We make field equipment for small farms and spraying contractors and sell it through regional dealers. They ask for a six-rotor spraying drone for plots too small or too wet for a tractor.

1. Carry 10 litres (10 kg) of spray liquid with an air space above it, filled without removing anything but the cap.
2. Stay under 25 kg at take-off, the limit of the licence class our customers hold.
3. Run on the pack our dealers already stock: 12 cells, 44.4 V, 16 Ah, 195 x 76 x 130 mm, 4.2 kg. Hover at least 8 minutes with a full tank.
4. Spray the 10 litres in 5 minutes or less, over a swath of at least 4 m from 1.5 m above the crop, with stock tips changed by hand.
5. Fold into 950 x 950 mm and 800 mm high. One person sets it up in the field without tools.
6. Take a level landing at twice its full weight. Keep everything that holds liquid at least 70 mm off the ground.
7. Whatever carries the spray outward must hold against 40 N sideways at its end.
8. Fly planned routes by satellite and compass.
9. Live with pesticide mist, damp and rinsing by hand.
10. Let a dealer change a motor, a blade or an arm's electronics with hand tools and no soldering.
11. Volume is 200 a year. This is a middle-priced product: sound parts, no showpieces.

Our own shop mills, turns, saws, drills, bends sheet and welds. Nearby firms do laser cutting, routing, casting, plastic and rubber moulding, printing, anodising, springs and circuit boards.

## Design

**What 25 kg asks of six rotors**

I budget 14.9 kg with the battery and an empty tank, so take-off is 24.9 kg. Each rotor carries 24.9 x 9.81 / 6 = 41 N in hover.

A 584 mm propeller sweeps 0.268 m². The ideal power is 321 W per rotor. At 60 % overall efficiency that is 535 W, or about 72 A in all at 44.4 V. Smaller propellers would cost hover time and larger ones would cost span.

Each speed controller limits its supply to 39 A, against 12 A in hover. Thrust follows power to the two-thirds, so the peak is about 89 N. The bought 6215 outrunner gives 1.6 N m rated and 2.7 N m peak and drives the propeller directly. Two 698 ball bearings carry its shaft.

On six equal arms, neighbouring rotors stand as far apart as the arm is long. An arm of 630 mm leaves 46 mm between tips.

**Folding a 1.84 m aircraft into 950 mm**

The open aircraft spans 1,844 mm over the tips, so the arms must fold. A hinge just outside the deck, 170 mm from the centre, would leave 460 mm of arm hanging from 476 mm up, and the motor would meet the ground. I put the pivot at 348 mm. The arms fold 96 degrees, slightly past upright, and the package is about 840 mm wide with the motors well clear of the ground.

The arms fold down, not up. Peak thrust puts 89 N x 0.282 m = 25 N m on the hinge. With the pivot 14 mm under the tube's axis, that moment presses the two end faces together. If the arms folded up, the lock would carry it all.

The lock only has to hold the arm's weight and landing shocks. An M8 knob with a 60 degree cone enters a seat 0.3 mm off its axis, so tightening draws the arm onto its stop. An O-ring on its neck resists shaking loose. The leads pass over the knuckle, inside the hinge.

**Getting 45 N m out of the arm root**

Arms running to the centre would take the space of the power board and flight controller. I stop them at 118 mm and grip each in two pairs of clamps between a deck and a cover, both 2 mm thick.

At peak thrust the root moment is 89 N x 0.504 m = 45 N m. Carried as push and pull between plates 42 mm apart, it is 1.07 kN. The two clamps are only 9 mm apart, though, and if they took the moment alone they would load the tube with 5 kN of shear. An aluminium bush inside each tube is there for that. How the load divides needs a load test.

The price is a structural cover. It has 24 screws, and the aircraft must not fly until all are in.

**Plates and tubes**

The deck, cover, controller plate, battery tray, booms and mast are phenolic laminate. It routes and drills cleanly, insulates around a live power board and does not screen the radio. Carbon laminate is the rival, and it is much stiffer.

The 30 x 28 mm arm tube has a section modulus of 639 mm³. Where the bush ends, the peak moment of 43 N m gives 67 MPa. In phenolic, with a modulus of 7 GPa, each rotor would rise about 17 mm in hover, which is soft for a flight controller. Phenolic tube also breaks at roughly 100 MPa, less when damp, and a broken arm drops 24.9 kg. The arm tubes are therefore carbon, which costs more. At 60 GPa they let each rotor rise about 2 mm; tethered tests of control remain.

**Ten litres between four legs**

The tank hangs by four ears between splayed legs, and its side lobes fill the gaps between them. The filler stands 205 mm forward, clear of the deck.

An outlet in the floor would drain by gravity, but it would need a shut-off valve and would hang lowest. I draw from the top instead, through a pick-up hose in a sump, with a self-priming pump. No opening lies under the liquid, and the sump's floor is 80 mm up.

The tank is HDPE, rotationally moulded with a 3 mm wall. Blow moulding would need a dearer tool than 200 a year repays. Threads do not mould well this way, so turned necks are spin-welded on. Closed-end inserts sit in blind bosses, so no screw pierces the wall. The battery tray has slotted holes for the tank's shrinkage.

**Spraying past the skids**

Four 015 tips pass about 0.59 l/min each at 3 bar, so 10 litres take 4.2 minutes. The pump is rated at 5 l/min.

With the booms out, the outer nozzles stand 509 mm from the centreline. Their 110 degree fans reach 1.5 x tan 55 = 2.14 m further, which makes 5.3 m in all. A plain wide fan at the inner nozzles would wet the skids. Those tips throw 65 degrees and lean 28 degrees outward, so the inner edge falls 4.5 degrees inboard of plumb. The skid lies more than 10 degrees inboard.

Each boom swings on an M5 bolt, and an index plunger 15 mm from it locks both ends. A push of 40 N at 328 mm puts 875 N on the 4 mm pin, or 70 MPa in shear.

**Legs**

At twice full weight each leg takes 122 N. The foot stands 162 mm outboard of the bracket's mouth, so the moment is 20 N m and the stress in the 18 x 15 mm tube 67 MPa. Braces join the left and right brackets. A landing on one skid doubles the stress, and I would not ask that of phenolic. It will happen on rough plots, and a broken leg tips the aircraft with its rotors turning. The skid itself then bends with 244 N x 118 mm = 29 N m at each tee, or 134 MPa in its 18 x 16 mm tube. Legs and skids are therefore 6061-T6, which yields at about 275 MPa and adds 0.2 kg. Skids with the legs' 1.5 mm wall would weigh 80 g more together, and that is most of what is left under 25 kg.

**Metal parts at 200 to 2,400 a year**

Clamps, hinges, mounts and brackets are milled from 6061-T6, because casting tools would not pay at these numbers. Hinges, motor mounts, tank hangers and boom brackets share one idea: a bore, a slit and an M3 pinch screw, with a pin or bolt that sets angle and place. Round parts are turned, flat ones laser-cut. Aluminium is anodised, except the mast's two fittings.

**Power, signals and hoses**

Six drives at 39 A draw 234 A for seconds. The battery leads are 16 mm², the main connectors take 250 A and the board 240 A. The battery has a 200 A slow-blow fuse. That fuse alone does not protect the arms: a short could set an arm's thin leads alight before 200 A blows. This need is missed. The power board must carry a fuse for each arm. Still to be worked out is one that carries the 39 A peaks, breaks the pack's short-circuit current at 50.4 V when fully charged, and fits the 10 mm under the controller plate.

Each arm unplugs at an XT60, each motor at an MR60. The speed controllers are potted; the power board must get a coat of varnish, not in the model yet, once its leads are soldered, with the sockets masked. The satellite and compass puck stands 180 mm above the cover, away from the main currents. Three ties keep the spray hoses above the tank's floor.

**Assembly and service**

Arms are built complete, laid on pins in the lower clamps and closed from above. Legs, electronics, the fitted tank and the booms follow. The propellers come near the end and the cover last. A motor comes off after its lid is opened. Replacing an arm's controller and leads means lifting the cover, so the aircraft is drawn folded with the cover aside.

**Check against the brief**

1. Ten litres and air space: 10.5 litres estimated below the filler; to be tested by filling. Filling by the cap alone: met, its edge stands 40 mm forward of the deck.
2. Under 25 kg: to be tested on the scales. The pieces come to 14.5 kg by their volumes, and leads and hoses to about 0.4 kg. With 10 kg of liquid that is 24.9 kg, with only 0.1 kg spare, before the arm fuses. Whatever they and stronger booms add beyond that must come off elsewhere.
3. Stock pack: fits, with 195 mm between the end pads and over 30 mm free above. Hover: 16 Ah x 0.8 / 72 A = 11 minutes on paper; to be tested.
4. Emptying in 4.2 minutes and a 5.3 m swath: both calculated, to be tested in downwash. Tips change by bayonet. The outer tips are stock; a stock source for the off-centre inner ones has still to be found.
5. Folded size: met, about 840 mm at the widest and 707 mm high with the cover on, against 950 and 800 mm. Set-up: met if it travels with the cover screwed on, with knobs, plungers and releasable ties.
6. Landing: to be tested. Ground clearance: met, 80 mm against 70 mm.
7. 40 N at the boom's end: not met yet; to be tested after two changes. The latch pin bears the shear, but bending puts about 320 MPa on it, more than annealed stainless takes, so a hardened pin must be specified. The boom's phenolic is in doubt, at 53 MPa, which the notch of its bolt holes can double. Boom tubes of 6061-T6, about 40 g heavier together, must replace it. If the clamp's friction gives nothing, there is about 180 MPa of bearing where the bracket's 3 mm pin crosses the leg's wall. Phenolic crushes below that; the legs' 6061-T6 does not.
8. Route flying: to be tested, arm stiffness first.
9. Mist and rinsing: not met yet; the motors are open, and wet carbon tubes can corrode the aluminium that grips them. Before release the motors need sealed windings and bearings, and the tubes an insulating layer at each grip.
10. Dealer repair: met if spares come with their plugs on, though arm electronics cost 24 cover screws.
11. Volume: the processes suit 200 a year. Price: not costed; parts and labour must be priced at that volume first.

**Grounded until each arm has its fuse**

The model that follows has no arm fuses. They must be in before the sprayer is released, and so must the other changes named above.

design.py (build123d, millimetres) builds the pieces and their assembly, and ends with product, the parts list, where each made piece names the folder of its shop programs. Its other words: bodies: what moves as one, the first standing still; joins: how the copies of a body hold; joints: a tree, each at 0 in the pose drawn; stops: copies that meet at the end of a range; cables: drawn only; order: each copy with the way it comes from, and how far; show: about six seconds of the product at work; beside: lies by the product; carries: the load of its use; yearly: how many are made in a year; spec: the ratings, loads, sizes and flows of such a product; drives: what moves each axis; tools: tool points with their payload; balances: it walks, flies, swims or balances. Part 1 of 4:

FILE: design.py
import functools
from math import acos, atan2, cos, degrees, hypot, radians, sin, tan

from build123d import *


# Screws and fits. Every screw that has no locknut goes in with medium thread-locker
CLEAR = {3: 3.4, 4: 4.5, 5: 5.5}
CORE = {3: 2.5, 4: 3.3, 5: 4.2, 6: 5, 8: 6.8}
LEAD_IN, EDGE_BREAK, TIGHT, SLIP, RUBBER_GRIP = 0.5, 0.3, 0.06, 0.1, 0.4
SLIT = 1.2
SPRING_PIN, PIN_HOLE = (3, 0.6), 3.1  # ISO 8752, and its hole in a tube
CROSS_PIN_L, LEG_PIN_L, ROOT_PIN_L = 35, 24, 10  # the pins set the roll of each arm and motor, and the height of each clamp on a leg
PIVOT_BUSH, PIVOT_FLANGE, PIVOT_PLAY = (5, 7, 5), (11, 1), 0.3  # pressed into the knuckles of arms and booms

ARMS = 6
ARM_Z = 490
PLATE_T = 2
DECK_R, DECK_SIDE = 136, 48
EDGE_SLOT_R, EDGE_SLOT_APART, EDGE_SLOT = 124, 54, (17, 2.5)
EDGE_HOLE_R, PLATE_HOLE = 122, 3.2
COVER_HOLES = [(44, 43), (111, 14)]
DECK_PORT, DECK_PORT_D = (90, -57), 20
DECK_WINDOW, DECK_WINDOW_R, DECK_WINDOW_Y, GROMMET_T = (44, 24), 6, -28, 1.5  # for the battery leads
CLAMP_R = (122, 131)
CLAMP_T, CLAMP_RING, CLAMP_H, CLAMP_GAP = 7, 35, 20, 0.6
POST_Y, POST_W, POST_BLEND = 20, 7, 2
CLAMP_FOOT = 8  # under the tube, for the root pin
DECK_Z = ARM_Z - CLAMP_H
UNDER_Z = DECK_Z - PLATE_T
COVER_AT, COVER_TURN, COVER_TILT, COVER_REST = (-183, 112), 27.5, 2.65, 150
LAID_OUT_AT, LAID_OUT_ROWS, LAID_OUT_APART = (0, 270), (6, 4), 12

# Arm and its hinge
TUBE_D, TUBE_WALL = 30, 1
TUBE_START, TUBE_SEAT = 118, TUBE_D + SLIP
BUSH_D, BUSH_BORE, BUSH_L, BUSH_FLANGE = 27.8, 24, 30, 1  # inside the tube under its clamps
PIVOT_R, PIVOT_DROP, FOLD = 348, 14, 96
BLOCK_W, BLOCK_TOP, BLOCK_BEVEL = 35, 19, 4
FACE_X, MOVING_T, CHEEK_R = 6, 10, 7
SLEEVE_D, SOCKET_DEPTH, SHOULDER = 34, 42, 3
LUG_L, LUG_W, LUG_DROP, LUG_BLEND, PINCH_DROP = 12, 12, 26, 5.5, 22.5
SLIT_L, SLIT_D, SLIT_DROP = 24, 63, 20
LOCATE_AT = 12
ROOF_Z, WINDOW_R, WIRE_BORE, WIRE_BORE_Z = 10, 4, 22, -1.5  # inside of the hinge
KNUCKLE_W, KNUCKLE_R = 20, 5.5
WINDOW_W = KNUCKLE_W + 2 * PIVOT_FLANGE[1] + PIVOT_PLAY
TONGUE_W, TONGUE_Z, TONGUE_TIP = 12, (5, 9), 5.5
LINER_T, LINER_L = 1.2, 12  # rubber sleeves round the leads
PIN_D, PIN_PLAY, PIN_HEAD, PIN_END = 5, 0.03, (8, 1.5), 2.5
CLIP_GROOVE, CLIP_T, CLIP_SLOT = 4, 0.7, 0.75
CLIP_AT = BLOCK_W + 0.1
KNOB_D, KNOB_H, KNOB_GROOVES, KNOB_GROOVE = 11, 11, (2.5, 5.5, 8.5), (1, 0.5)
KNOB_M, KNOB_PITCH, KNOB_NECK, KNOB_RELIEF, KNOB_TIP, KNOB_REACH, KNOB_TURNS = 8, 1.25, 6.4, 2.5, 1.5, 15, 4.5
LOCK_CONE, LOCK_SEAT, LOCK_HOLE, LOCK_DRAW = 60, 7, 2.5, 0.3  # the seat lies off the knob's axis, so the cone draws the arm onto its stop
KNOB_RING, RING_SEAT = (6, 1.5), (8.8, 1.8)  # an O-ring on the neck drags in its seat and keeps the knob from shaking loose
CONE_SLOPE = tan(radians(LOCK_CONE / 2))
KNOB_THREAD = KNOB_REACH - (KNOB_M - KNOB_TIP) / 2 / CONE_SLOPE
KNOB_Z = TONGUE_Z[1] - ((LOCK_SEAT - KNOB_TIP) / 2 - LOCK_DRAW) / CONE_SLOPE + KNOB_REACH  # when the cone is tight, the head is still clear of the roof
FIXED_END = -FACE_X - SHOULDER - SOCKET_DEPTH
MOVING_SEAT = FACE_X + MOVING_T + SHOULDER
MOVING_END = MOVING_SEAT + SOCKET_DEPTH
INNER_L = PIVOT_R - FACE_X - SHOULDER - TUBE_START

# Motor mount
WHEELBASE = 1260
MOTOR_X = WHEELBASE / 2 - PIVOT_R
MOUNT_X, MOUNT_W, MOUNT_Z, MOUNT_R, MOUNT_BOW = (-37, 30), 50, (-28, 8), 3, 4
MOUNT_WALL, MOUNT_ROOF, POCKET_R = 2, 3, 4.5
COLLAR_D, COLLAR_L, COLLAR_DEPTH, COLLAR_SLIT, COLLAR_PIN = 35, 25, 22, 17, 10
JAW_L, JAW_DROP = COLLAR_SLIT - 1, 9  # a cut across the slit's end frees the collar's jaws from the box, so that the pinch screw closes them on the tube
WIRE_HOLE, WIRE_HOLE_Z = 18, -4.5  # an XT60 plug passes
LID_T, LID_SCREW_X, LID_SCREW_Y, LID_BOSS, LID_THREAD = 1.5, (-33, 26), 21, 8, 8
LID_WINDOW, LID_WINDOW_R = (32, 26), 2
VENT, VENT_X, VENT_Z = (20, 3), (-15, 9), (-20, -14, -8, -2)
PHASE_X, PHASE_APART, PHASE_SLOT = 24, 6, (25, 10)  # the phase plug passes
SHAFT_HOLE = 14
ESC, ESC_X, ESC_SCREWS, ESC_FINS = (52, 32, 14), 2, 43, (6, 4, 1.5)  # fins: count, pitch, depth
MR60, MR60_NOSE, MR60_GRIP = (12, 21, 8.2), (7, 18.8, 6.2), 9  # AMASS MR60, three poles
OUTER_L = MOTOR_X + MOUNT_X[0] - COLLAR_L + COLLAR_DEPTH - MOVING_SEAT

# 6215 outrunner and 23 x 8.8 inch folding propeller
MOTOR_D, MOTOR_H, MOTOR_BASE, MOTOR_PCD, PROP_PCD, SHAFT_D = 70, 33, 5.5, 35, 18, 8
STATOR_D, STATOR_Z, TEETH, POLES, AIR_GAP, MAGNET_T = 62, (8.5, 23.5), 24, 28, 0.4, 2
BEARING, BEARING_Z, STEM_D = (8, 19, 6), (3, 17.5), 26  # 698
BLADE_R, ROOT_D, ROOT_T, NECK_L, BLADE_M, BLADE_HOLE = 24, 20, 8, 15, 4, 4.1
BLADE_BUSH, BLADE_WASHER, WAVE_WASHER, WAVE_GAP = (4.2, 8), (8.4, 16, 1), (8.4, 16, 0.5), 0.7  # DIN 137
HUB_W, HUB_T, HUB_PLATE_T, BLADE_TOE = 20, 5, 3, 3  # the folded blades lie side by side, not sprung across each other
BLADE_Z = BLADE_WASHER[2] + ROOT_T / 2
HUB_GAP = 2 * BLADE_Z + WAVE_GAP
HUB_BLOCK = BLADE_R - (ROOT_D / 2 + HUB_W / 2 * sin(radians(BLADE_TOE))) / cos(radians(BLADE_TOE))
BLADE_ROWS = [  # span, chord, nose ahead of the pitch axis, pitch angle, thickness, rise
    (11, 18, 9, 0, 7, 0), (22, 20, 9.5, 8, 6.5, 0), (38, 37, 13, 21, 5.5, 0), (55, 51, 16, 23, 5, 0), (80, 50, 17, 19, 4.4, 0.5),
    (120, 43, 15.5, 14, 3.6, 1.5), (170, 35, 13, 10.5, 2.8, 3), (220, 28, 11, 8.5, 2.1, 4.5), (250, 23, 9.5, 7.5, 1.6, 5.5),
    (262, 19, 7.5, 7, 1.3, 6), (268, 10, 2, 7, 0.9, 6)]
TIE_X, TIE_W, TIE_T, TIE_TAIL, TIE_SLIDE, TIE_TURN = -165, 4.8, 1.3, 38, 106, 90
TIE_D, TIE_Z = 95.6, 20  # the loop as a circle
TIE_HAND = (-1, 1, 1, -1, 1, -1)  # the side that each tail points to

# Landing gear
LEG_D, LEG_WALL, LEG_LEAN, LEG_Y = 18, 1.5, 21, 84
LEG_SEAT = LEG_D + SLIP
SKID_X, SKID_L, SKID_WALL = 232, 610, 1
FOAM_D, FOAM_L, FOAM_GRIP = 38, 165, 0.6
SKID_Z = FOAM_D / 2
TEE_D, TEE_L, TEE_H, TEE_FLOOR, TEE_BOLT, SPOT = 25, 41, 42, 11, 28, (7, 0.6)
BRACKET_SCREWS = [(63, 60), (77, 67), (42, 67)]
BRACKET_T, BRACKET_EAR, BRACKET_X, BRACKET_W, BRACKET_H = 6, 7, (-18, 24), 24, 35
BRACKET_MOUTH, BRACKET_FLOOR, BRACKET_BOLT, KEY_ROOM = 30, 8, 19, 6.5
BRACE_AT, BRACE_W, BRACE_T, BRACE_THREAD, BRACE_HOLE = -11, 12, 5, 9, 4.1  # the braces keep the legs from spreading
LEG_L = (UNDER_Z - SKID_Z) / cos(radians(LEG_LEAN)) - TEE_FLOOR - BRACKET_FLOOR
HANGER_Z, HANGER_T, HANGER_RING, HANGER_END = 280, 12, (31, 24), 7
PINCH_LUG, PINCH_AT, RING_BLEND, GRIP_LEAD = 9, 5, 4.5, (0.8, 1.5)

# Tank, tray and battery
TANK_W, TANK_Y, TANK_Z, TANK_WALL, TANK_R, TANK_EDGE, TANK_BLEND = 196, (-139, 190), (170, 275), 3, 16, 8, 2
SUMP = [(100, 180, 274), (80, 56, 56)]  # height, width, length: the tank takes 10.5 litres, and nothing hangs under it
SUMP_WALL = [(0, 1), (0.75, 0.85), (1, 0.2)]  # how far up and in the inside lies at each rim, in walls
SPOUT_W, SPOUT_EDGE, FILLER_Y, SPOUT_Z = 78, 6, -205, (190, 250)
FILLER_D, FILLER_H, FILLER_PITCH = 60, 18, 3
NECK_FLANGE, NECK_SPIGOT, RELIEF = (3, 2), 2, 1.5  # spin-welded necks; a thread's relief in pitches
LOBE_W, LOBE_L, LOBE_Z = 262, 96, (182, 250)
RAIL_X, RAIL_W, RAIL_L, RAIL_TOP = 66, 28, 168, 298
CHANNEL_W, CHANNEL_Y, CHANNEL_Z = 90, (-116, 76), 263
EAR_X, EAR_W, EAR_L, EAR_Z, EAR_R, EAR_HOLE = 110, 32, 44, (236, 258), 6, 10.5
POST_D, POST_SPIGOT = 14, 9  # the bolt clamps the spigot, not the plastic ear
OUTLET_AT, OUTLET_D, OUTLET_H, OUTLET_PITCH = (26, 112), 30, 14, 2  # on top: the pump draws through a pick-up hose
INSERT, INSERT_HEAD, INSERT_R = (6.5, 10), (9, 1), 1.5  # each sits in a blind moulded boss, so the wall stays whole
CAP_D, CAP_H, CAP_WALL, CAP_RIBS, CAP_RIB, CAP_VENT, CAP_TURNS = 66, 18, 3, 6, 4, (6, 4, 1.5), 5
CAP_DRAFT, CAP_GROOVE = 0.6, 0.3
VALVE_SEAT, VALVE_L, VALVE_GRIP = (4, 2.5), 7, 0.2  # a duckbill lets air in and no liquid out
GASKET_D, GASKET_T, GASKET_SEAT = 56, 2, 1.5  # the cap comes to a stop with the gasket squeezed by a quarter
TRAY, TRAY_R, TRAY_SCREW_Y = (168, 150), 5, 62
TRAY_SLOT, TRAY_SLOT_X, TRAY_SLOT_Y = (16, 3), (22, 29, 36, 43, 72, 79), 58
TRAY_SCREW_SLOT = (6.5, CLEAR[4])  # under the screws' heads; they point at the tray's middle, so they take up the tank's shrinkage and still centre the tray
TRAY_Z = RAIL_TOP + INSERT_HEAD[1]
BATTERY, BATTERY_Y = (195, 76, 130), 8
STRAP_X, STRAP_W, STRAP_T = 30, 20, 1.5
STOP, STOP_L, STOP_SCREW, STOP_PAD = (15, 15, 2), 30, (9, 9), 2  # a padded angle at each end of the battery
STOP_X = BATTERY[0] / 2 + STOP_PAD
PUMP_AT, PUMP_HOLES, PUMP_OUT = (-40, 132), (60, 50), 29
PUMP_BASE, PUMP_FOOT, FOOT_SLEEVE = 3, (13, 9, 3), (4.2, 6, 1)  # rubber feet: flange, waist, lip; their steel sleeves
FOOT_H = PUMP_BASE + 2 * PUMP_FOOT[2]
TANK_MID = sum(TANK_Y) / 2
FILLER_TOP = TANK_Z[1] - 1 + FILLER_H
OUTLET_Z = TANK_Z[1] + OUTLET_H
FILLER_BORE, OUTLET_BORE = 48, 20
SUCTION_D, SUCTION_WALL, SUCTION_RUN, HOSE_D, HOSE_IN = 12, 2, 6, 8, 12
STRAINER, STRAINER_LIFT, PICK_UP_BOW = (16, 24), 3, 60
PUMP_PORT, OUTLET_PORT, STEM_L, METER_L, METER_GAP, BRANCH_L, BRANCH_APART = (42, 50), (30, 15), 16, 50, 4, 34, 13

# Spray booms
BOOM_Z, BOOM_OUT, BOOM_SWING = 222, 39, 90
BOOM_W, BOOM_TONGUE, BOOM_CHEEK, BOOM_RING = 24, 10, 4, 17
BOOM_ROOT, BOOM_CORNER = 20, 21  # from the pivot to the root of the fork, and the round of the tongue that swings past it
BOOM_SOCKET, BOOM_SEAT, BOOM_BOLTS, BOOM_HOLE = (14, 40), 17, (23, 34), 5.1
BOOM_FORK = BOOM_TONGUE + 2 * PIVOT_FLANGE[1] + PIVOT_PLAY
BOOM_H = BOOM_FORK + 2 * BOOM_CHEEK
LATCH_R, LATCH_M, LATCH_PITCH, LATCH_THREAD, LATCH_PIN, LATCH_HOLE, LATCH_TRAVEL = 15, 8, 1, 4.5, 4, 4.1, 4  # an index plunger locks the boom in and out
LATCH_HEX, LATCH_KNOB = (10, 5), (16, 10)
BOOM_L, TIP_D, TIP_WALL, TIP_L = 199, 16, 1, 112
COUPLER_D, COUPLER_L, COUPLER_DEPTH, COUPLER_LEAD, BOND = 21, 50, 22, 0.3, 0.1
NOZZLE_AT, NOZZLE_ROLL = (82, 316), (21, 0)
FAN_LEAN = 28  # the inner tips throw their 65 degree fan outward along the boom, so it passes the skid
HOLDER_T, HOLDER_X, HOLDER_Z, HOLDER_R, HOLDER_BOSS, HOLDER_PINCH = 15, (-18, 24), (-21, 12), 9, (13, 3), 18
NOZZLE_M, NOZZLE_STUD, NOZZLE_L, NOZZLE_PORT, NOZZLE_VALVE = 8, 15, 61, (10, 20), 33
NOZZLE_NUT, NOZZLE_GAP = (13, 4), 5  # the nozzle is turned into line and then locked by its nut
HOSE_TIE, HOSE_TIE_HEAD, HOSE_TIE_OUT = (3.6, 1.2), (6.4, 4.6, 6.2), 15  # the ties keep the hoses above the tank's floor
HOSE_TIES = [(1, 135, 0), (2, 135, 180), (0, 170, -90)]  # leg, height and turn about the leg: right front, left front, right rear

# Electrics
BOARD_R, BOARD_CORNER, BOARD_T, BOARD_LIFT, BOARD_SCREW_R = 58, 64, 2, 5, 57
SHELF_LIFT, SHELF_T, SPACER_D = 10, 1.5, 6
BOARD_Z = DECK_Z + BOARD_LIFT
SHELF_Z = BOARD_Z + BOARD_T + SHELF_LIFT
XT60, XT60_R, XT60_POLES, XT60_NOSE, XT60_GRIP = (17, 15.6, 8.2), 47, 7.2, (7, 13.4, 6.2), 9  # AMASS XT60
XT60_PIN, AUX_HOLE = (48.6, 2.7), 1.6
MAIN_PADS, WIRE_PAD, MAIN_LEAD = [(10, -30), (-10, -30)], (6, 16), 7  # plus and minus, for leads of 16 mm2
P_CLIP, P_CLIP_REACH, P_CLIP_HOLE, P_CLIP_X, P_CLIP_WASHER = (MAIN_LEAD, 10, 1.2), (11.5, 16.5), 4.4, 22, (4.3, 9, 0.8)  # P-clips on the battery leads
AUX_PADS = {"pump": [(33, -14), (28, -20)], "power unit": [(-33, -14), (-28, -20)]}
FC, FC_PAD, FC_PLUG, FC_PLUG_X = (39, 58, 17), 3, (16, 18, 9), 9.5
LEAD_PLUG, LEAD_PLUG_IN, LEAD_PITCH, LEAD_WAYS, REAR_PORTS = (2.5, 14, 7), 6, 3, 5, (8, 14)  # each signal lead has a keyed plug of its own
FC_Z = SHELF_Z + SHELF_T + FC_PAD
PMU, PMU_AT, PMU_TURN = (31, 44, 12), (-89, -42), 6
LINK, LINK_AT, LINK_TURN = (47, 36, 15), (-9, -99), -12
LIGHT, LIGHT_X = (26, 26, 8), 30
TAB_X, TAB_T, TAB_FOOT, TAB_L, TAB_BEND, TAB_R, TAB_STEP, TAB_CORNER = (-13, 44), 1, 10, (38, 30), 45, 2, 14, 2
FOOT_Y, FOOT_ARMS, FOOT_W, FOOT_T, FOOT_SLOT, FOOT_BOSS, FOOT_SCREW = -109, (46, 38), 9, 2.5, 3.2, (10, 18), 13
MAST_D, MAST_WALL, MAST_L, MAST_DEPTH = 6, 1, 172, 14
SEAT_D, SEAT_T, SEAT_BOSS, SEAT_BLEND, PUCK = 26, 2, (10, 14), 1, (60, 15)
PUCK_SEAM, MAST_PLUG, MAST_PLUG_Z, MAST_TIE = (5, 0.4), (8, 32), 62, (2.5, 1)
MAST_PLUG_Y = (MAST_D + MAST_PLUG[0]) / 2

LOW = (Align.CENTER, Align.CENTER, Align.MIN)
HIGH = (Align.CENTER, Align.CENTER, Align.MAX)
LONG_R = DECK_R * cos(radians(30)) + DECK_SIDE / 2 * sin(radians(30))


def leg_x(z):
    return SKID_X - (z - SKID_Z) * tan(radians(LEG_LEAN))


def turned(x, y, angle):
    return x * cos(radians(angle)) - y * sin(radians(angle)), x * sin(radians(angle)) + y * cos(radians(angle))


def round_the_frame(points, start=0):
    return [turned(x, y, start + 360 / ARMS * k) for k in range(ARMS) for x, y in points]


def four(x, y):
    return [(x, y), (-x, y), (-x, -y), (x, -y)]


def on_circle(d, count=4, start=45):
    return [turned(d / 2, 0, start + 360 / count * k) for k in range(count)]


def near(vertices, *points):
    """The corners of a sketch that lie nearest to these points."""
    return [min(vertices, key=lambda v: hypot(v.X - x, v.Y - y)) for x, y in points]


def socket(d, depth, lead=LEAD_IN):
    """The room of a bore with its lead-in: mouth on z = 0, floor at -depth."""
    with BuildPart() as room:
        with BuildSketch(Plane.XZ):
            Polygon((0, 0), (0, -depth), (d / 2, -depth), (d / 2, -lead), (d / 2 + lead, 0), align=None)
        revolve(axis=Axis.Z)
    return room.part


def pinch_hole(near_side, far_side, m=3):
    """The room of a screw along Z: clear above z = 0, tapped below."""
    with BuildPart() as room:
        Cylinder(CLEAR[m] / 2, near_side, align=LOW)
        Cylinder(m / 2, far_side, align=HIGH)
    return room.part


def tube(d, wall, length):
    with BuildPart() as part:
        with BuildSketch():
            Circle(d / 2)
            Circle(d / 2 - wall, mode=Mode.SUBTRACT)
        extrude(amount=length)
    return part.part


CLAMP_HOLES = round_the_frame([(r, s * POST_Y) for r in CLAMP_R for s in (1, -1)])
EDGE_HOLES = round_the_frame([(EDGE_HOLE_R, 0)], 30)
BOARD_HOLES = round_the_frame([(BOARD_SCREW_R, 0)], 30)
LEG_HOLES = [p for x, y in BRACKET_SCREWS for p in four(x, y)]
FOOT_HOLES = [(0, FOOT_Y - FOOT_SCREW), (0, FOOT_Y + FOOT_SCREW)]
ROOT_HOLES = round_the_frame([(r, 0) for r in CLAMP_R])
DECK_HOLES = CLAMP_HOLES + ROOT_HOLES + EDGE_HOLES + BOARD_HOLES + LEG_HOLES
TOP_HOLES = CLAMP_HOLES + EDGE_HOLES + FOOT_HOLES[1:] + [p for x, y in COVER_HOLES for p in four(x, y)]
LID_HOLES = [(x, s * LID_SCREW_Y) for x in LID_SCREW_X for s in (1, -1)]
ESC_HOLES = [(ESC_X + s * ESC_SCREWS / 2, 0) for s in (1, -1)]
TRAY_HOLES = four(RAIL_X, TRAY_SCREW_Y)
STOP_HOLES = [(x, BATTERY_Y + y) for x, y in four(STOP_X + STOP_SCREW[0], STOP_SCREW[1])]
PUMP_SCREWS = four(PUMP_HOLES[0] / 2, PUMP_HOLES[1] / 2)
INSERTS = [(x, y, RAIL_TOP) for x, y in TRAY_HOLES] + [(PUMP_AT[0] + x, PUMP_AT[1] + y, TANK_Z[1]) for x, y in PUMP_SCREWS]
LATCH_HOLES = [(-LATCH_R, 0), turned(-LATCH_R, 0, BOOM_SWING)]


# ---------------------------------------------------------------- centre frame

def frame_outline():
    with BuildSketch() as outline:
        Polygon(*round_the_frame([(DECK_R, -DECK_SIDE / 2), (DECK_R, DECK_SIDE / 2)]), align=None)
        fillet(outline.vertices(), 3)
        with PolarLocations(EDGE_SLOT_R, ARMS, 30):
            with GridLocations(0, EDGE_SLOT_APART, 1, 2):
                SlotOverall(*EDGE_SLOT, rotation=90, mode=Mode.SUBTRACT)
    return outline.sketch


def make_deck():
    with BuildPart() as deck:
        extrude(frame_outline(), amount=PLATE_T)
        with BuildSketch():
            with Locations(DECK_PORT):
                Circle(DECK_PORT_D / 2)
            with Locations((0, DECK_WINDOW_Y)):
                RectangleRounded(*DECK_WINDOW, DECK_WINDOW_R)
            with Locations(*DECK_HOLES):
                Circle(PLATE_HOLE / 2)
        extrude(amount=PLATE_T, mode=Mode.SUBTRACT)
    return deck.part


def make_cover():
    """It carries the arms' bending with the deck, so for flight it is screwed to all 24 clamp posts with the cover screws."""
    with BuildPart() as cover:
        extrude(frame_outline(), amount=PLATE_T)
        with Locations(*TOP_HOLES):
            Hole(PLATE_HOLE / 2)
    return cover.part


def clamp_half(hole):
    """Half of a root clamp: the tube lies along X, the posts stand toward +Z."""
    with BuildPart() as half:
        with BuildSketch(Plane.YZ) as outline:
            Circle(CLAMP_RING / 2)
            with GridLocations(2 * POST_Y, 0, 2, 1):
                Rectangle(POST_W, 2 * CLAMP_H)
            foot = POST_Y - POST_W / 2
            rise = (CLAMP_RING**2 / 4 - foot**2) ** 0.5
            fillet(near(outline.vertices(), (foot, rise), (-foot, rise)), POST_BLEND)
            Circle(TUBE_D / 2, mode=Mode.SUBTRACT)
            with Locations((0, CLAMP_GAP / 2)):
                Rectangle(4 * POST_Y, 2 * CLAMP_H, align=(Align.CENTER, Align.MAX), mode=Mode.SUBTRACT)
        extrude(amount=CLAMP_T / 2, both=True)
        with GridLocations(0, 2 * POST_Y, 1, 2):
            Hole(hole / 2)
    return half.part


def make_lower_clamp():
    """Its foot stands on the deck and holds the root pin."""
    with BuildPart() as clamp:
        add(clamp_half(CLEAR[3]))
        with BuildSketch(Plane.YZ) as foot:
            Circle(CLAMP_RING / 2)
            Rectangle(CLAMP_FOOT, CLAMP_H, align=(Align.CENTER, Align.MIN))
            rise = (CLAMP_RING**2 - CLAMP_FOOT**2) ** 0.5 / 2
            fillet(near(foot.vertices(), (CLAMP_FOOT / 2, rise), (-CLAMP_FOOT / 2, rise)), POST_BLEND)
            Rectangle(2 * CLAMP_FOOT, CLAMP_H, align=(Align.CENTER, Align.MIN), mode=Mode.INTERSECT)
            Circle(TUBE_D / 2, mode=Mode.SUBTRACT)
        extrude(amount=CLAMP_T / 2, both=True)
        Hole(SPRING_PIN[0] / 2)
    return clamp.part


def make_upper_clamp():
    return clamp_half(3)


def board_outline():
    with BuildSketch() as outline:
        RegularPolygon(BOARD_R, ARMS, major_radius=False, rotation=30)
        RegularPolygon(BOARD_CORNER, ARMS, major_radius=False, mode=Mode.INTERSECT)
    return outline.sketch


def make_power_board():
    with BuildPart() as board:
        extrude(board_outline(), amount=BOARD_T)
        with Locations(*BOARD_HOLES):
            Hole(PLATE_HOLE / 2)
        with Locations(*MAIN_PADS):
            Hole(WIRE_PAD[0] / 2)
        with Locations(*round_the_frame([(XT60_PIN[0], s * XT60_POLES / 2) for s in (1, -1)])):
            Hole(XT60_PIN[1] / 2)
        with Locations(*[at for pair in AUX_PADS.values() for at in pair]):
            Hole(AUX_HOLE / 2)
    return board.part


def make_controller_plate():
    with BuildPart() as plate:
        extrude(board_outline(), amount=SHELF_T)
        fillet(plate.edges().filter_by(Axis.Z), 3)
        with Locations(*BOARD_HOLES):
            Hole(PLATE_HOLE / 2)
    return plate.part


def make_light_tab():
    """Its foot is taped under the deck's front edge; the bend starts at y = 0."""
    with BuildPart() as tab:
        with BuildSketch(Plane.YZ.offset(TAB_X[0])):
            Rectangle(TAB_FOOT, TAB_T, align=(Align.MIN, Align.MAX))
            with Locations((0, -TAB_T - TAB_R)):
                with BuildLine():
                    inner = CenterArc((0, -TAB_T - TAB_R), TAB_R, 90, TAB_BEND)
                    outer = CenterArc((0, -TAB_T - TAB_R), TAB_R + TAB_T, 90, TAB_BEND)
                    Line(inner @ 0, outer @ 0)
                    Line(inner @ 1, outer @ 1)
            make_face()
        extrude(amount=TAB_X[1] - TAB_X[0])
        with BuildSketch(tab_slope()) as flap:
            Polygon((TAB_X[0], 0), (TAB_X[0], -TAB_L[0]), (TAB_STEP, -TAB_L[0]), (TAB_STEP, -TAB_L[1]), (TAB_X[1], -TAB_L[1]), (TAB_X[1], 0), align=None)
            fillet([v for v in flap.vertices() if v.Y < -TAB_CORNER], TAB_CORNER)
        extrude(amount=TAB_T, dir=-tab_slope().z_dir)
    return tab.part


def tab_slope():
    return Plane(Pos(0, 0, -TAB_T - TAB_R) * Rot(TAB_BEND, 0, 0) * Pos(0, 0, TAB_T + TAB_R))


def make_mast_foot():
    with BuildPart() as foot:
        with BuildSketch() as cross:
            SlotOverall(FOOT_ARMS[0], FOOT_W)
            SlotOverall(FOOT_ARMS[1], FOOT_W, rotation=90)
            fillet(near(cross.vertices(), *four(FOOT_W / 2, FOOT_W / 2)), 2.5)
            for length, angle in zip(FOOT_ARMS, (0, 90)):
                inner, outer = FOOT_BOSS[0] / 2 + FOOT_SLOT, (length - FOOT_W) / 2
                with PolarLocations((inner + outer) / 2, 2, angle):
                    SlotCenterToCenter(outer - inner, FOOT_SLOT, mode=Mode.SUBTRACT)
        extrude(amount=FOOT_T)
        Cylinder(FOOT_BOSS[0] / 2, FOOT_BOSS[1], align=LOW)
        with Locations((0, 0, FOOT_BOSS[1])):
            add(socket(MAST_D + BOND, MAST_DEPTH), mode=Mode.SUBTRACT)
    return foot.part


def make_mast():
    return tube(MAST_D, MAST_WALL, MAST_L)


def make_antenna_seat():
    """The top face lies on z = 0."""
    with BuildPart() as seat:
        Cylinder(SEAT_D / 2, SEAT_T, align=HIGH)
        Cylinder(SEAT_BOSS[0] / 2, SEAT_BOSS[1], align=HIGH)
        fillet([e for e in seat.edges().filter_by(GeomType.CIRCLE).group_by(Axis.Z)[1] if e.radius < SEAT_D / 2], SEAT_BLEND)
        with Locations(Pos(0, 0, -SEAT_BOSS[1]) * Rot(180, 0, 0)):
            add(socket(MAST_D + BOND, SEAT_BOSS[1] - 2 * SEAT_T), mode=Mode.SUBTRACT)
    return seat.part


# ---------------------------------------------------------------- arm

def arm_tube(length, cross_holes):
    with BuildPart() as part:
        add(tube(TUBE_D, TUBE_WALL, length))
        with Locations(*[Plane.XZ * Pos(0, z) for z in cross_holes]):
            Hole(PIN_HOLE / 2)
    return part.part


ROOT_PINS = [r - TUBE_START for r in CLAMP_R]
OUTER_PINS = [LOCATE_AT, OUTER_L - COLLAR_PIN]


def make_inner_tube():
    """The root pins enter its underside, which is +X."""
    with BuildPart() as part:
        add(arm_tube(INNER_L, [INNER_L - LOCATE_AT]))
        with Locations(*[Plane.YZ * Pos(0, z) for z in ROOT_PINS]):
            Cylinder(PIN_HOLE / 2, TUBE_D, align=LOW, mode=Mode.SUBTRACT)
    return part.part


def make_outer_tube():
    return arm_tube(OUTER_L, OUTER_PINS)


def make_root_bush():
    """Bonded into the tube, whose end lies on z = 0. It takes the shear between the two clamps."""
    with BuildPart() as bush:
        add(tube(BUSH_D, (BUSH_D - BUSH_BORE) / 2, BUSH_L))
        with Locations((0, 0, -BUSH_FLANGE)):
            add(tube(TUBE_D, (TUBE_D - BUSH_BORE) / 2, BUSH_FLANGE))
        ends = bush.edges().filter_by(GeomType.CIRCLE).group_by(Axis.Z)
        chamfer([*ends[-1], min(ends[0], key=lambda e: e.radius)], LEAD_IN)
        with Locations(*[Plane.YZ * Pos(0, z) for z in ROOT_PINS]):
            Cylinder(PIN_HOLE / 2, TUBE_D, align=LOW, mode=Mode.SUBTRACT)
    return bush.part


def collar_outline(d):
    """A sleeve with the pinch lug under it."""
    with BuildSketch() as outline:
        Circle(d / 2)
        Rectangle(LUG_W, LUG_DROP, align=(Align.CENTER, Align.MAX))
        root = -((d**2 - LUG_W**2) ** 0.5) / 2
        fillet(near(outline.vertices(), (LUG_W / 2, root), (-LUG_W / 2, root)), LUG_BLEND)
        fillet(outline.vertices().group_by(Axis.Y)[0], 1.5)
    return outline.sketch


def sleeve(block, end, cross_hole):
    """A tube socket along X from the face of its block to its mouth at end: lug, slit, pinch screw, and the cross hole that clocks the tube."""
    way = 1 if end > block else -1
    with BuildPart() as part:
        with BuildSketch(Plane.YZ.offset(block)):
            add(collar_outline(SLEEVE_D))
        extrude(amount=end - block)
        with Locations(((block + end - way * LUG_L) / 2, 0, -SLEEVE_D / 2)):
            Box(abs(end - block) - LUG_L, SLEEVE_D, LUG_DROP, align=HIGH, mode=Mode.SUBTRACT)
        with Locations(Plane((end, 0, 0), z_dir=(way, 0, 0))):
            add(socket(TUBE_SEAT, SOCKET_DEPTH), mode=Mode.SUBTRACT)
        with Locations(Plane.XZ * Pos(end + way * (SLIT_D / 2 - SLIT_L), -SLIT_DROP)):
            Cylinder(SLIT_D / 2, SLIT, mode=Mode.SUBTRACT)
        with Locations(Plane.XZ * Pos(end - way * LUG_L / 2, -PINCH_DROP)):
            add(pinch_hole(LUG_W, LUG_W), mode=Mode.SUBTRACT)
        with Locations(Plane.XZ * Pos(end - way * (SOCKET_DEPTH - LOCATE_AT), 0)):
            Hole(cross_hole / 2)
    return part.part


def hinge_block(start, thick):
    with BuildPart() as block:
        with BuildSketch(Plane.YZ.offset(start)) as outline:
            with Locations((0, -PIVOT_DROP - FACE_X)):
                Rectangle(BLOCK_W, BLOCK_TOP + PIVOT_DROP + FACE_X, align=(Align.CENTER, Align.MIN))
            chamfer(outline.vertices().group_by(Axis.Y)[-1], BLOCK_BEVEL)
        extrude(amount=thick)
    return block.part


def cheek_outline():
    """The fixed block from the side: its end face stops the open arm, its sloping underside the folded one."""
    with BuildSketch() as outline:
        over = radians(FOLD - 90)
        under = lambda x: -PIVOT_DROP - FACE_X / cos(over) - x * tan(over)
        Polygon((-FACE_X, BLOCK_TOP), (-FACE_X, under(-FACE_X)), (FACE_X, under(FACE_X)), (FACE_X, BLOCK_TOP), align=None)
        fillet(near(outline.vertices(), (FACE_X, under(FACE_X))), CHEEK_R)
    return outline.sketch


def make_fixed_half():
    """X runs along the arm, from the pivot's station on the tube's axis."""
    with BuildPart() as half:
        add(hinge_block(-FACE_X, 2 * FACE_X))
        with BuildSketch(Plane.XZ):
            add(cheek_outline())
        extrude(amount=BLOCK_W, both=True, mode=Mode.INTERSECT)
        with BuildSketch(Plane.YZ) as window:
            with Locations((0, ROOF_Z)):
                Rectangle(WINDOW_W, 2 * BLOCK_TOP, align=(Align.CENTER, Align.MAX))
            fillet(window.vertices().group_by(Axis.Y)[-1], WINDOW_R)
        extrude(amount=FACE_X, both=True, mode=Mode.SUBTRACT)
        add(sleeve(-FACE_X, FIXED_END, PLATE_HOLE))
        with Locations(Plane.YZ * Pos(0, WIRE_BORE_Z)):
            Hole(WIRE_BORE / 2)
        with Locations(Plane.XZ * Pos(0, -PIVOT_DROP)):
            Hole(PIN_D / 2)
        with Locations((0, 0, BLOCK_TOP)):
            Cylinder(KNOB_M / 2, BLOCK_TOP, align=HIGH, mode=Mode.SUBTRACT)
            add(socket(*RING_SEAT, EDGE_BREAK), mode=Mode.SUBTRACT)
    return half.part


def cable_window(inset=0):
    """The way for the leads between the knuckle and the tongue."""
    with BuildSketch() as window:
        with Locations((0, (TONGUE_Z[0] - PIVOT_DROP + KNUCKLE_R) / 2)):
            RectangleRounded(WIRE_BORE - 2 * inset, TONGUE_Z[0] + PIVOT_DROP - KNUCKLE_R - 2 * inset, WINDOW_R + 1 - inset)
    return window.sketch


def make_moving_half():
    """As it stands when the arm is open, about the same origin as the fixed half."""
    with BuildPart() as half:
        add(hinge_block(FACE_X, MOVING_T))
        add(sleeve(FACE_X + MOVING_T, MOVING_END, SPRING_PIN[0]))
        with BuildSketch(Plane.YZ.offset(FACE_X)):
            add(cable_window())
        extrude(amount=MOVING_T + SHOULDER, mode=Mode.SUBTRACT)
        with BuildSketch(Plane.XZ):
            with Locations((0, -PIVOT_DROP)):
                Circle(KNUCKLE_R)
                Rectangle(FACE_X, 2 * KNUCKLE_R, align=(Align.MIN, Align.CENTER))
                Circle(PIVOT_BUSH[1] / 2, mode=Mode.SUBTRACT)
        extrude(amount=KNUCKLE_W / 2, both=True)
        with BuildSketch(Plane.XY.offset(TONGUE_Z[0])):
            with Locations((-TONGUE_TIP, 0)):
                Rectangle(TONGUE_TIP + FACE_X, TONGUE_W, align=(Align.MIN, Align.CENTER))
        extrude(amount=TONGUE_Z[1] - TONGUE_Z[0])
        with Locations((LOCK_DRAW, 0, TONGUE_Z[1])):
            CounterSinkHole(LOCK_HOLE / 2, LOCK_SEAT / 2, TONGUE_Z[1], LOCK_CONE)
    return half.part


def make_hinge_pin():
    """The head's underside lies on z = 0. The groove takes a DIN 6799 clip."""
    with BuildPart() as pin:
        Cylinder(PIN_HEAD[0] / 2, PIN_HEAD[1], align=LOW)
        Cylinder((PIN_D - PIN_PLAY) / 2, BLOCK_W + PIN_END, align=HIGH)
        ends = pin.edges().filter_by(GeomType.CIRCLE).sort_by(Axis.Z)
        chamfer([ends[0], ends[-1]], LEAD_IN)
        with Locations((0, 0, -CLIP_AT - CLIP_SLOT)):
            add(tube(PIN_HEAD[0], (PIN_HEAD[0] - CLIP_GROOVE) / 2, CLIP_SLOT), mode=Mode.SUBTRACT)
    return pin.part


def make_lock_knob():
    """The head's underside lies on z = 0. The cone goes into the seat in the tongue of the moving half"""
    with BuildPart() as knob:
        with BuildSketch(Plane.XZ) as profile:
            Polygon((0, -KNOB_REACH), (KNOB_TIP / 2, -KNOB_REACH), (KNOB_M / 2, -KNOB_THREAD), (KNOB_M / 2, -KNOB_RELIEF),
                    (KNOB_NECK / 2, -KNOB_RELIEF), (KNOB_NECK / 2, 0), (KNOB_D / 2, 0), (KNOB_D / 2, KNOB_H), (0, KNOB_H), align=None)
            chamfer(near(profile.vertices(), (KNOB_D / 2, KNOB_H)), LEAD_IN)
            with Locations(*[(KNOB_D / 2, z) for z in KNOB_GROOVES]):
                Rectangle(2 * KNOB_GROOVE[1], KNOB_GROOVE[0], mode=Mode.SUBTRACT)
        revolve(axis=Axis.Z)
    return knob.part


def mount_outline():
    (x0, x1), y = MOUNT_X, MOUNT_W / 2
    with BuildSketch() as outline:
        with BuildLine():
            Polyline((x1, y), (x0, y), (x0, -y), (x1, -y))
            ThreePointArc((x1, -y), (x1 + MOUNT_BOW, 0), (x1, y))
        make_face()
        fillet(outline.vertices(), MOUNT_R)
    return outline.sketch


def mount_pocket():
    """The controller's room; it leaves a boss in each corner for the lid's screws."""
    x0, x1 = LID_SCREW_X[0] + LID_BOSS / 2, LID_SCREW_X[1] - LID_BOSS / 2
    with BuildSketch() as pocket:
        with Locations(((x0 + x1) / 2, 0)):
            Rectangle(x1 - x0, MOUNT_W - 2 * MOUNT_WALL)
        with Locations((MOUNT_X[0] + MOUNT_WALL, 0)):
            Rectangle(MOUNT_X[1] - MOUNT_X[0] - MOUNT_WALL, 2 * LID_SCREW_Y - LID_BOSS, align=(Align.MIN, Align.CENTER))
        bosses = near(pocket.vertices(), *[(x, s * (LID_SCREW_Y - LID_BOSS / 2)) for x in (x0, x1) for s in (1, -1)])
        fillet([v for v in pocket.vertices() if v not in bosses], POCKET_R)
    return pocket.sketch


def make_motor_mount():
    """The origin is where the motor's axis meets the tube's."""
    mouth = MOUNT_X[0] - COLLAR_L
    with BuildPart() as mount:
        with BuildSketch(Plane.XY.offset(MOUNT_Z[0])):
            add(mount_outline())
        extrude(amount=MOUNT_Z[1] - MOUNT_Z[0])
        with BuildSketch(Plane.YZ.offset(mouth)):
            add(collar_outline(COLLAR_D))
        extrude(amount=COLLAR_L)
        with BuildSketch(Plane.XY.offset(MOUNT_Z[0])):
            add(mount_pocket())
        extrude(amount=MOUNT_Z[1] - MOUNT_Z[0] - MOUNT_ROOF, mode=Mode.SUBTRACT)
        with Locations(Plane((mouth, 0, 0), z_dir=(-1, 0, 0))):
            add(socket(TUBE_SEAT, COLLAR_DEPTH), mode=Mode.SUBTRACT)
        with Locations(Plane.YZ * Pos(0, WIRE_HOLE_Z)):
            Cylinder(WIRE_HOLE / 2, -mouth, align=HIGH, mode=Mode.SUBTRACT)
        with Locations(Plane.XZ * Pos(mouth + COLLAR_SLIT - SLIT_D / 2, -SLIT_DROP)):
            Cylinder(SLIT_D / 2, SLIT, mode=Mode.SUBTRACT)
        with Locations((mouth + JAW_L, 0, -JAW_DROP)):
            Box(SLIT, COLLAR_D, LUG_DROP, align=(Align.MIN, Align.CENTER, Align.MAX), mode=Mode.SUBTRACT)
        with Locations(Plane.XZ * Pos(mouth + LUG_L / 2, -PINCH_DROP)):
            add(pinch_hole(LUG_W, LUG_W), mode=Mode.SUBTRACT)
        with Locations(Plane.XZ * Pos(mouth + COLLAR_DEPTH - COLLAR_PIN, 0)):
            Hole(SPRING_PIN[0] / 2)
        with BuildSketch(Plane.XZ):
            with Locations(*[(x, z) for x in VENT_X for z in VENT_Z]):
                SlotOverall(*VENT)
        extrude(amount=MOUNT_W, both=True, mode=Mode.SUBTRACT)
        with BuildSketch(Plane.XY.offset(MOUNT_Z[1])):
            Circle(SHAFT_HOLE / 2)
            with Locations(*on_circle(MOTOR_PCD)):
                Circle(CLEAR[4] / 2)
            with Locations((PHASE_X, 0)):
                SlotOverall(*PHASE_SLOT, rotation=90)
        extrude(amount=-MOUNT_ROOF, mode=Mode.SUBTRACT)
        with Locations(*[(x, y, MOUNT_Z[0]) for x, y in LID_HOLES]):
            Cylinder(3 / 2, LID_THREAD, align=LOW, mode=Mode.SUBTRACT)
            Cylinder(CORE[3] / 2, LID_THREAD + 2, align=LOW, mode=Mode.SUBTRACT)
    return mount.part


def make_mount_lid():
    """The window bares the fins of the speed controller."""
    with BuildPart() as lid:
        with BuildSketch():
            add(mount_outline())
            with Locations((ESC_X, 0)):
                RectangleRounded(*LID_WINDOW, LID_WINDOW_R, mode=Mode.SUBTRACT)
        extrude(amount=LID_T)
        with Locations(*LID_HOLES, *ESC_HOLES):
            Hole(CLEAR[3] / 2)
    return lid.part


def make_hub():
    """The corners of the centre block stop the folding blades."""
    with BuildPart() as hub:
        with BuildSketch():
            SlotCenterToCenter(2 * BLADE_R, HUB_W, rotation=90)
        extrude(amount=HUB_T)
        Box(HUB_W, 2 * HUB_BLOCK, HUB_T + HUB_GAP, align=LOW)
        Hole(SHAFT_D / 2)
        with Locations(Rot(180, 0, 0)):
            add(socket(SHAFT_D, HUB_T), mode=Mode.SUBTRACT)
        with Locations(*on_circle(PROP_PCD)):
            Hole(CLEAR[3] / 2)
        with GridLocations(0, 2 * BLADE_R, 1, 2):
            Hole(BLADE_M / 2)
    return hub.part


def make_hub_plate():
    with BuildPart() as plate:
        with BuildSketch():
            SlotCenterToCenter(2 * BLADE_R, HUB_W, rotation=90)
        extrude(amount=HUB_PLATE_T)
        Hole(SHAFT_D / 2)
        with Locations(*on_circle(PROP_PCD)):
            Hole(CLEAR[3] / 2)
        with GridLocations(0, 2 * BLADE_R, 1, 2):
            Hole(BLADE_HOLE / 2)
    return plate.part


def make_blade_bush():
    """The blade swings on it, and the screw clamps it between the hub and its plate."""
    with BuildPart() as bush:
        add(tube(BLADE_BUSH[1], (BLADE_BUSH[1] - BLADE_BUSH[0]) / 2, HUB_GAP))
        chamfer([e for e in bush.edges().filter_by(GeomType.CIRCLE) if 2 * e.radius > BLADE_BUSH[0] + 1], LEAD_IN)
    return bush.part


# ---------------------------------------------------------------- landing gear

LEG_AXIS = Rot(0, -LEG_LEAN, 0)
LEG_PINS = [(z - SKID_Z) / cos(radians(LEG_LEAN)) - TEE_FLOOR for z in (HANGER_Z, BOOM_Z)]


def make_leg():
    with BuildPart() as leg:
        add(tube(LEG_D, LEG_WALL, LEG_L))
        with Locations(Plane.YZ * Pos(0, TEE_BOLT - TEE_FLOOR), Plane.XZ * Pos(0, LEG_L + BRACKET_FLOOR - BRACKET_BOLT)):
            Hole(PLATE_HOLE / 2)
        with Locations(*[Plane.XZ * Pos(0, z) for z in LEG_PINS]):
            Hole(PIN_HOLE / 2)
    return leg.part


def make_skid():
    with BuildPart() as skid:
        add(tube(LEG_D, SKID_WALL, SKID_L))
        with Locations(*[Plane.YZ * Pos(0, SKID_L / 2 + s * LEG_Y) for s in (1, -1)]):
            Hole(PLATE_HOLE / 2)
    return skid.part


def make_skid_sleeve():
    return tube(FOAM_D, (FOAM_D - LEG_D + FOAM_GRIP) / 2, FOAM_L)


def make_skid_tee():
    """The skid lies along Y, the leg stands along Z."""
    with BuildPart() as tee:
        with BuildSketch(Plane.XZ):
            Circle(TEE_D / 2)
            Rectangle(TEE_D, TEE_D / 2, align=(Align.CENTER, Align.MIN))
        extrude(amount=TEE_D / 2, both=True)
        Cylinder(TEE_D / 2 - 1, TEE_L, rotation=(90, 0, 0))
        with Locations((0, 0, TEE_D / 2)):
            Cylinder(TEE_D / 2 - 0.5, TEE_H - TEE_D / 2, align=LOW)
        with Locations((0, 0, TEE_H)):
            add(socket(LEG_SEAT, TEE_H - TEE_FLOOR), mode=Mode.SUBTRACT)
        with Locations(*[Plane((0, s * TEE_L / 2, 0), z_dir=(0, s, 0)) for s in (1, -1)]):
            add(socket(LEG_SEAT, TEE_L / 2 + 1), mode=Mode.SUBTRACT)
        for z in (0, TEE_BOLT):
            with Locations(Plane.YZ * Pos(0, z)):
                add(pinch_hole(TEE_D, TEE_D), mode=Mode.SUBTRACT)
                with Locations((0, 0, TEE_SEAT)):
                    Cylinder(SPOT[0] / 2, TEE_D, align=LOW, mode=Mode.SUBTRACT)
    return tee.part


TEE_SEAT = TEE_D / 2 - 0.5 - SPOT[1]
BRACKET_HOLES = [(x - leg_x(UNDER_Z), y - LEG_Y) for x, y in BRACKET_SCREWS]
BRACKET_NOTCH = tuple(Vector(turned(CLAMP_R[0], -POST_Y, 360 / ARMS)) - (leg_x(UNDER_Z), LEG_Y))[:2]


def make_leg_bracket():
    """For the right rear and left front legs. The origin is where the leg's axis meets the deck."""
    with BuildPart() as bracket:
        with BuildSketch():
            with Locations((sum(BRACKET_X) / 2, 0)):
                RectangleRounded(BRACKET_X[1] - BRACKET_X[0], BRACKET_W, BRACKET_EAR)
        extrude(amount=-BRACKET_H)
        with BuildSketch():
            back = BRACKET_W / 2 - BRACKET_EAR
            Polygon(*[BRACKET_HOLES[k] for k in (2, 0, 1)], (BRACKET_X[1] - BRACKET_EAR, back), (BRACKET_X[0] + BRACKET_EAR, back), align=None)
            offset(amount=BRACKET_EAR)
        extrude(amount=-BRACKET_T)
        with Locations(LEG_AXIS * Pos(0, 0, -BRACKET_MOUTH) * Rot(180, 0, 0)):
            Cylinder(BRACKET_H, BRACKET_H, align=LOW, mode=Mode.SUBTRACT)
            add(socket(LEG_SEAT, BRACKET_MOUTH - BRACKET_FLOOR), mode=Mode.SUBTRACT)
        with Locations(LEG_AXIS * Pos(0, 0, -BRACKET_BOLT) * Rot(-90, 0, 0)):
            add(pinch_hole(BRACKET_W / 2, BRACKET_W / 2), mode=Mode.SUBTRACT)
        with Locations(*BRACKET_HOLES):
            Cylinder(3 / 2, BRACKET_T, align=HIGH, mode=Mode.SUBTRACT)
        with Locations((BRACE_AT, 0, -BRACKET_H)):
            Cylinder(4 / 2, BRACE_THREAD, align=LOW, mode=Mode.SUBTRACT)
            Cylinder(CORE[4] / 2, BRACE_THREAD + 2, align=LOW, mode=Mode.SUBTRACT)
        with Locations(BRACKET_NOTCH):  # open from top to bottom, so that a key reaches the clamp screw that lies here
            Cylinder(KEY_ROOM / 2, BRACKET_H, align=HIGH, mode=Mode.SUBTRACT)
    return bracket.part


def make_mirrored_leg_bracket():
    with BuildPart() as bracket:
        add(make_leg_bracket())
        mirror(about=Plane.XZ, mode=Mode.REPLACE)
    return bracket.part

BRACE_X, BRACE_Z = leg_x(UNDER_Z) + BRACE_AT, UNDER_Z - BRACKET_H - BRACE_T


def make_leg_brace():
    """It joins a left and a right leg bracket; the front one also carries the clips of the battery leads."""
    with BuildPart() as brace:
        with BuildSketch():
            SlotCenterToCenter(2 * BRACE_X, BRACE_W)
        extrude(amount=BRACE_T)
        for x, d in ((BRACE_X, BRACE_HOLE), (P_CLIP_X, 4)):
            with GridLocations(2 * x, 0, 2, 1):
                Hole(d / 2)
    return brace.part


def leg_mouth(thick):
    """The top edge of the lead-in on a clamp of that thickness."""
    lean = radians(LEG_LEAN)
    with BuildSketch(Plane((-thick / 2 * tan(lean), 0, thick / 2))) as mouth:
        SlotOverall(LEG_SEAT / cos(lean) + 2 * GRIP_LEAD[0], LEG_SEAT + 2 * GRIP_LEAD[0])
    return mouth.sketch


def leg_grip(ring, way, thick):
    """The room in a clamp on a leg: the slanted bore with its lead-in, the pin's hole, and the slit and pinch screw in the lug beyond x = way * ring."""
    with BuildPart() as room:
        extrude(leg_mouth(thick), amount=GRIP_LEAD[1], dir=(0, 0, -1), taper=45)
        with Locations(LEG_AXIS):
            Cylinder(LEG_SEAT / 2, 4 * LEG_D)
        Cylinder(SPRING_PIN[0] / 2, 2 * LEG_D, rotation=(90, 0, 0))
        with Locations((way * ring, 0, 0)):
            Box(2 * ring, SLIT, 2 * LEG_D)
        with Locations(Plane.XZ * Pos(way * (ring + PINCH_AT), 0)):
            add(pinch_hole(LUG_W / 2, LUG_W / 2))
    return room.part


HANGER_REACH = leg_x(HANGER_Z) - EAR_X
POST_H = HANGER_Z - HANGER_T / 2 - EAR_Z[1]


def make_tank_hanger():
    """The origin lies on the leg's axis; X points outward."""
    ring = HANGER_RING[0] / 2
    with BuildPart() as hanger:
        with BuildSketch() as outline:
            SlotOverall(*HANGER_RING)
            with Locations((-HANGER_REACH / 2, 0)):
                SlotCenterToCenter(HANGER_REACH, 2 * HANGER_END)
            Rectangle(ring + PINCH_LUG, LUG_W, align=(Align.MIN, Align.CENTER))
            fillet(near(outline.vertices(), (ring, LUG_W / 2), (ring, -LUG_W / 2), (-ring, HANGER_END), (-ring, -HANGER_END)), RING_BLEND)
            fillet(outline.vertices().group_by(Axis.X)[-1], 1.5)
        extrude(amount=HANGER_T / 2, both=True)
        add(leg_grip(ring, 1, HANGER_T), mode=Mode.SUBTRACT)
        with Locations((-HANGER_REACH, 0)):
            Hole(5 / 2)
    return hanger.part


def make_tank_post():
    """Its shoulder lies on z = 0, on the tank's ear."""
    with BuildPart() as post:
        Cylinder(POST_D / 2, POST_H, align=LOW)
        Cylinder(POST_SPIGOT / 2, EAR_Z[1] - EAR_Z[0], align=HIGH)
        rims = post.edges().filter_by(GeomType.CIRCLE).sort_by(Axis.Z)
        chamfer([rims[0], rims[-1]], EDGE_BREAK)
        Hole(CLEAR[5] / 2)
    return post.part


# ---------------------------------------------------------------- spray booms

def make_boom_bracket():
    """The origin lies on the leg's axis; X points outward. The root of the fork stops the knuckle"""
    with BuildPart() as bracket:
        with BuildSketch() as outline:
            with Locations(((BOOM_OUT + BOOM_W / 2 - BOOM_RING) / 2, 0)):
                SlotOverall(BOOM_OUT + BOOM_W / 2 + BOOM_RING, BOOM_W)
            Rectangle(BOOM_RING + PINCH_LUG, LUG_W, align=(Align.MAX, Align.CENTER))
            fillet(near(outline.vertices(), (-BOOM_RING, LUG_W / 2), (-BOOM_RING, -LUG_W / 2)), RING_BLEND)
            fillet(outline.vertices().group_by(Axis.X)[0], 1.5)
        extrude(amount=BOOM_H / 2, both=True)
        add(leg_grip(BOOM_RING, -1, BOOM_H), mode=Mode.SUBTRACT)
        with Locations((BOOM_OUT, 0)):
            Box(2 * BOOM_ROOT, BOOM_W, BOOM_FORK, mode=Mode.SUBTRACT)
            Hole(BOOM_HOLE / 2)
        with Locations((BOOM_OUT - LATCH_R, 0)):
            Cylinder(LATCH_M / 2, BOOM_H, align=LOW, mode=Mode.SUBTRACT)
    return bracket.part


def make_boom_knuckle():
    """The pivot stands on the origin and the boom lies along Y. The left one is turned over."""
    with BuildPart() as knuckle:
        with BuildSketch() as tongue:
            with Locations((-BOOM_ROOT, -BOOM_ROOT)):
                Rectangle(BOOM_ROOT + BOOM_W / 2, BOOM_ROOT + BOOM_W / 2, align=Align.MIN)
            Rectangle(BOOM_W, BOOM_SOCKET[0], align=(Align.CENTER, Align.MIN))
            fillet(near(tongue.vertices(), (-BOOM_ROOT, -BOOM_ROOT)), BOOM_CORNER)
            Circle(PIVOT_BUSH[1] / 2, mode=Mode.SUBTRACT)
            with Locations(*LATCH_HOLES):
                Circle(LATCH_HOLE / 2, mode=Mode.SUBTRACT)
        extrude(amount=BOOM_TONGUE / 2, both=True)
        with BuildSketch(Plane.XZ.offset(-BOOM_SOCKET[1])):
            RectangleRounded(BOOM_W, BOOM_W, 6)
        extrude(amount=BOOM_SOCKET[1] - BOOM_SOCKET[0])
        with Locations(Plane((0, BOOM_SOCKET[1], 0), z_dir=(0, 1, 0))):
            add(socket(LEG_SEAT, BOOM_SOCKET[1] - BOOM_SEAT), mode=Mode.SUBTRACT)
        with Locations(*[Plane.YZ * Pos(y, 0) for y in BOOM_BOLTS]):
            Hole(PLATE_HOLE / 2)
    return knuckle.part


def make_boom_tube():
    with BuildPart() as boom:
        add(tube(LEG_D, LEG_WALL, BOOM_L))
        with Locations(*[Plane.YZ * Pos(0, y - BOOM_SEAT) for y in BOOM_BOLTS]):
            Hole(PLATE_HOLE / 2)
    return boom.part


def make_boom_tip():
    return tube(TIP_D, TIP_WALL, TIP_L)


def make_boom_coupler():
    """Both tubes are bonded into it, end to end."""
    with BuildPart() as coupler:
        add(tube(COUPLER_D, (COUPLER_D - TIP_D - BOND) / 2, COUPLER_L))
        with Locations(Rot(180, 0, 0)):
            add(socket(LEG_D + BOND, COUPLER_DEPTH, COUPLER_LEAD), mode=Mode.SUBTRACT)
        with Locations((0, 0, COUPLER_L)):
            add(socket(TIP_D + BOND, 2, COUPLER_LEAD), mode=Mode.SUBTRACT)
    return coupler.part


def nozzle_holder(bore):
    """The boom lies along Y; the nozzle is screwed in from below."""
    with BuildPart() as holder:
        with BuildSketch(Plane.XZ) as outline:
            with Locations((sum(HOLDER_X) / 2, sum(HOLDER_Z) / 2)):
                Rectangle(HOLDER_X[1] - HOLDER_X[0], HOLDER_Z[1] - HOLDER_Z[0])
            fillet(near(outline.vertices(), *[(x, HOLDER_Z[0]) for x in HOLDER_X], (HOLDER_X[0], HOLDER_Z[1])), HOLDER_R)
            fillet(near(outline.vertices(), (HOLDER_X[1], HOLDER_Z[1])), 2)
            Circle(bore / 2, mode=Mode.SUBTRACT)
            Rectangle(HOLDER_X[1], 2, align=(Align.MIN, Align.CENTER), mode=Mode.SUBTRACT)
        extrude(amount=HOLDER_T / 2, both=True)
        with Locations(*[Plane((0, s * HOLDER_T / 2, 0), z_dir=(0, s, 0)) for s in (1, -1)]):
            add(socket(bore, 2 * LEAD_IN), mode=Mode.SUBTRACT)
        with Locations((0, 0, HOLDER_Z[1])):
            Cylinder(HOLDER_BOSS[0] / 2, HOLDER_BOSS[1], align=LOW)
        Cylinder(5 / 2, HOLDER_X[1], align=LOW, mode=Mode.SUBTRACT)
        Cylinder(NOZZLE_M / 2, HOLDER_X[1], align=HIGH, mode=Mode.SUBTRACT)
        with Locations((HOLDER_PINCH, 0, 0)):
            add(pinch_hole(HOLDER_X[1], HOLDER_X[1]), mode=Mode.SUBTRACT)
    return holder.part


def make_nozzle_holder():
    return nozzle_holder(LEG_SEAT)


def make_tip_holder():
    return nozzle_holder(TIP_D + SLIP)


# ---------------------------------------------------------------- tank

def pad(x, y, width, length, z, corner, inset):
    """A rounded block of the tank's form, made smaller all round by inset."""
    with BuildPart() as block:
        with Locations((x, y, sum(z) / 2)):
            Box(width - 2 * inset, length - 2 * inset, z[1] - z[0] - 2 * inset)
        fillet(block.edges(), corner - inset)
    return block.part


def insert_room(inset):
    """The room of an insert, or with inset the boss that the melt lays over the mould's pin."""
    with BuildPart() as room:
        Cylinder(INSERT[0] / 2 + inset, INSERT[1] + inset, align=HIGH)
        fillet(room.edges().sort_by(Axis.Z)[0], INSERT_R + inset)
    return room.part
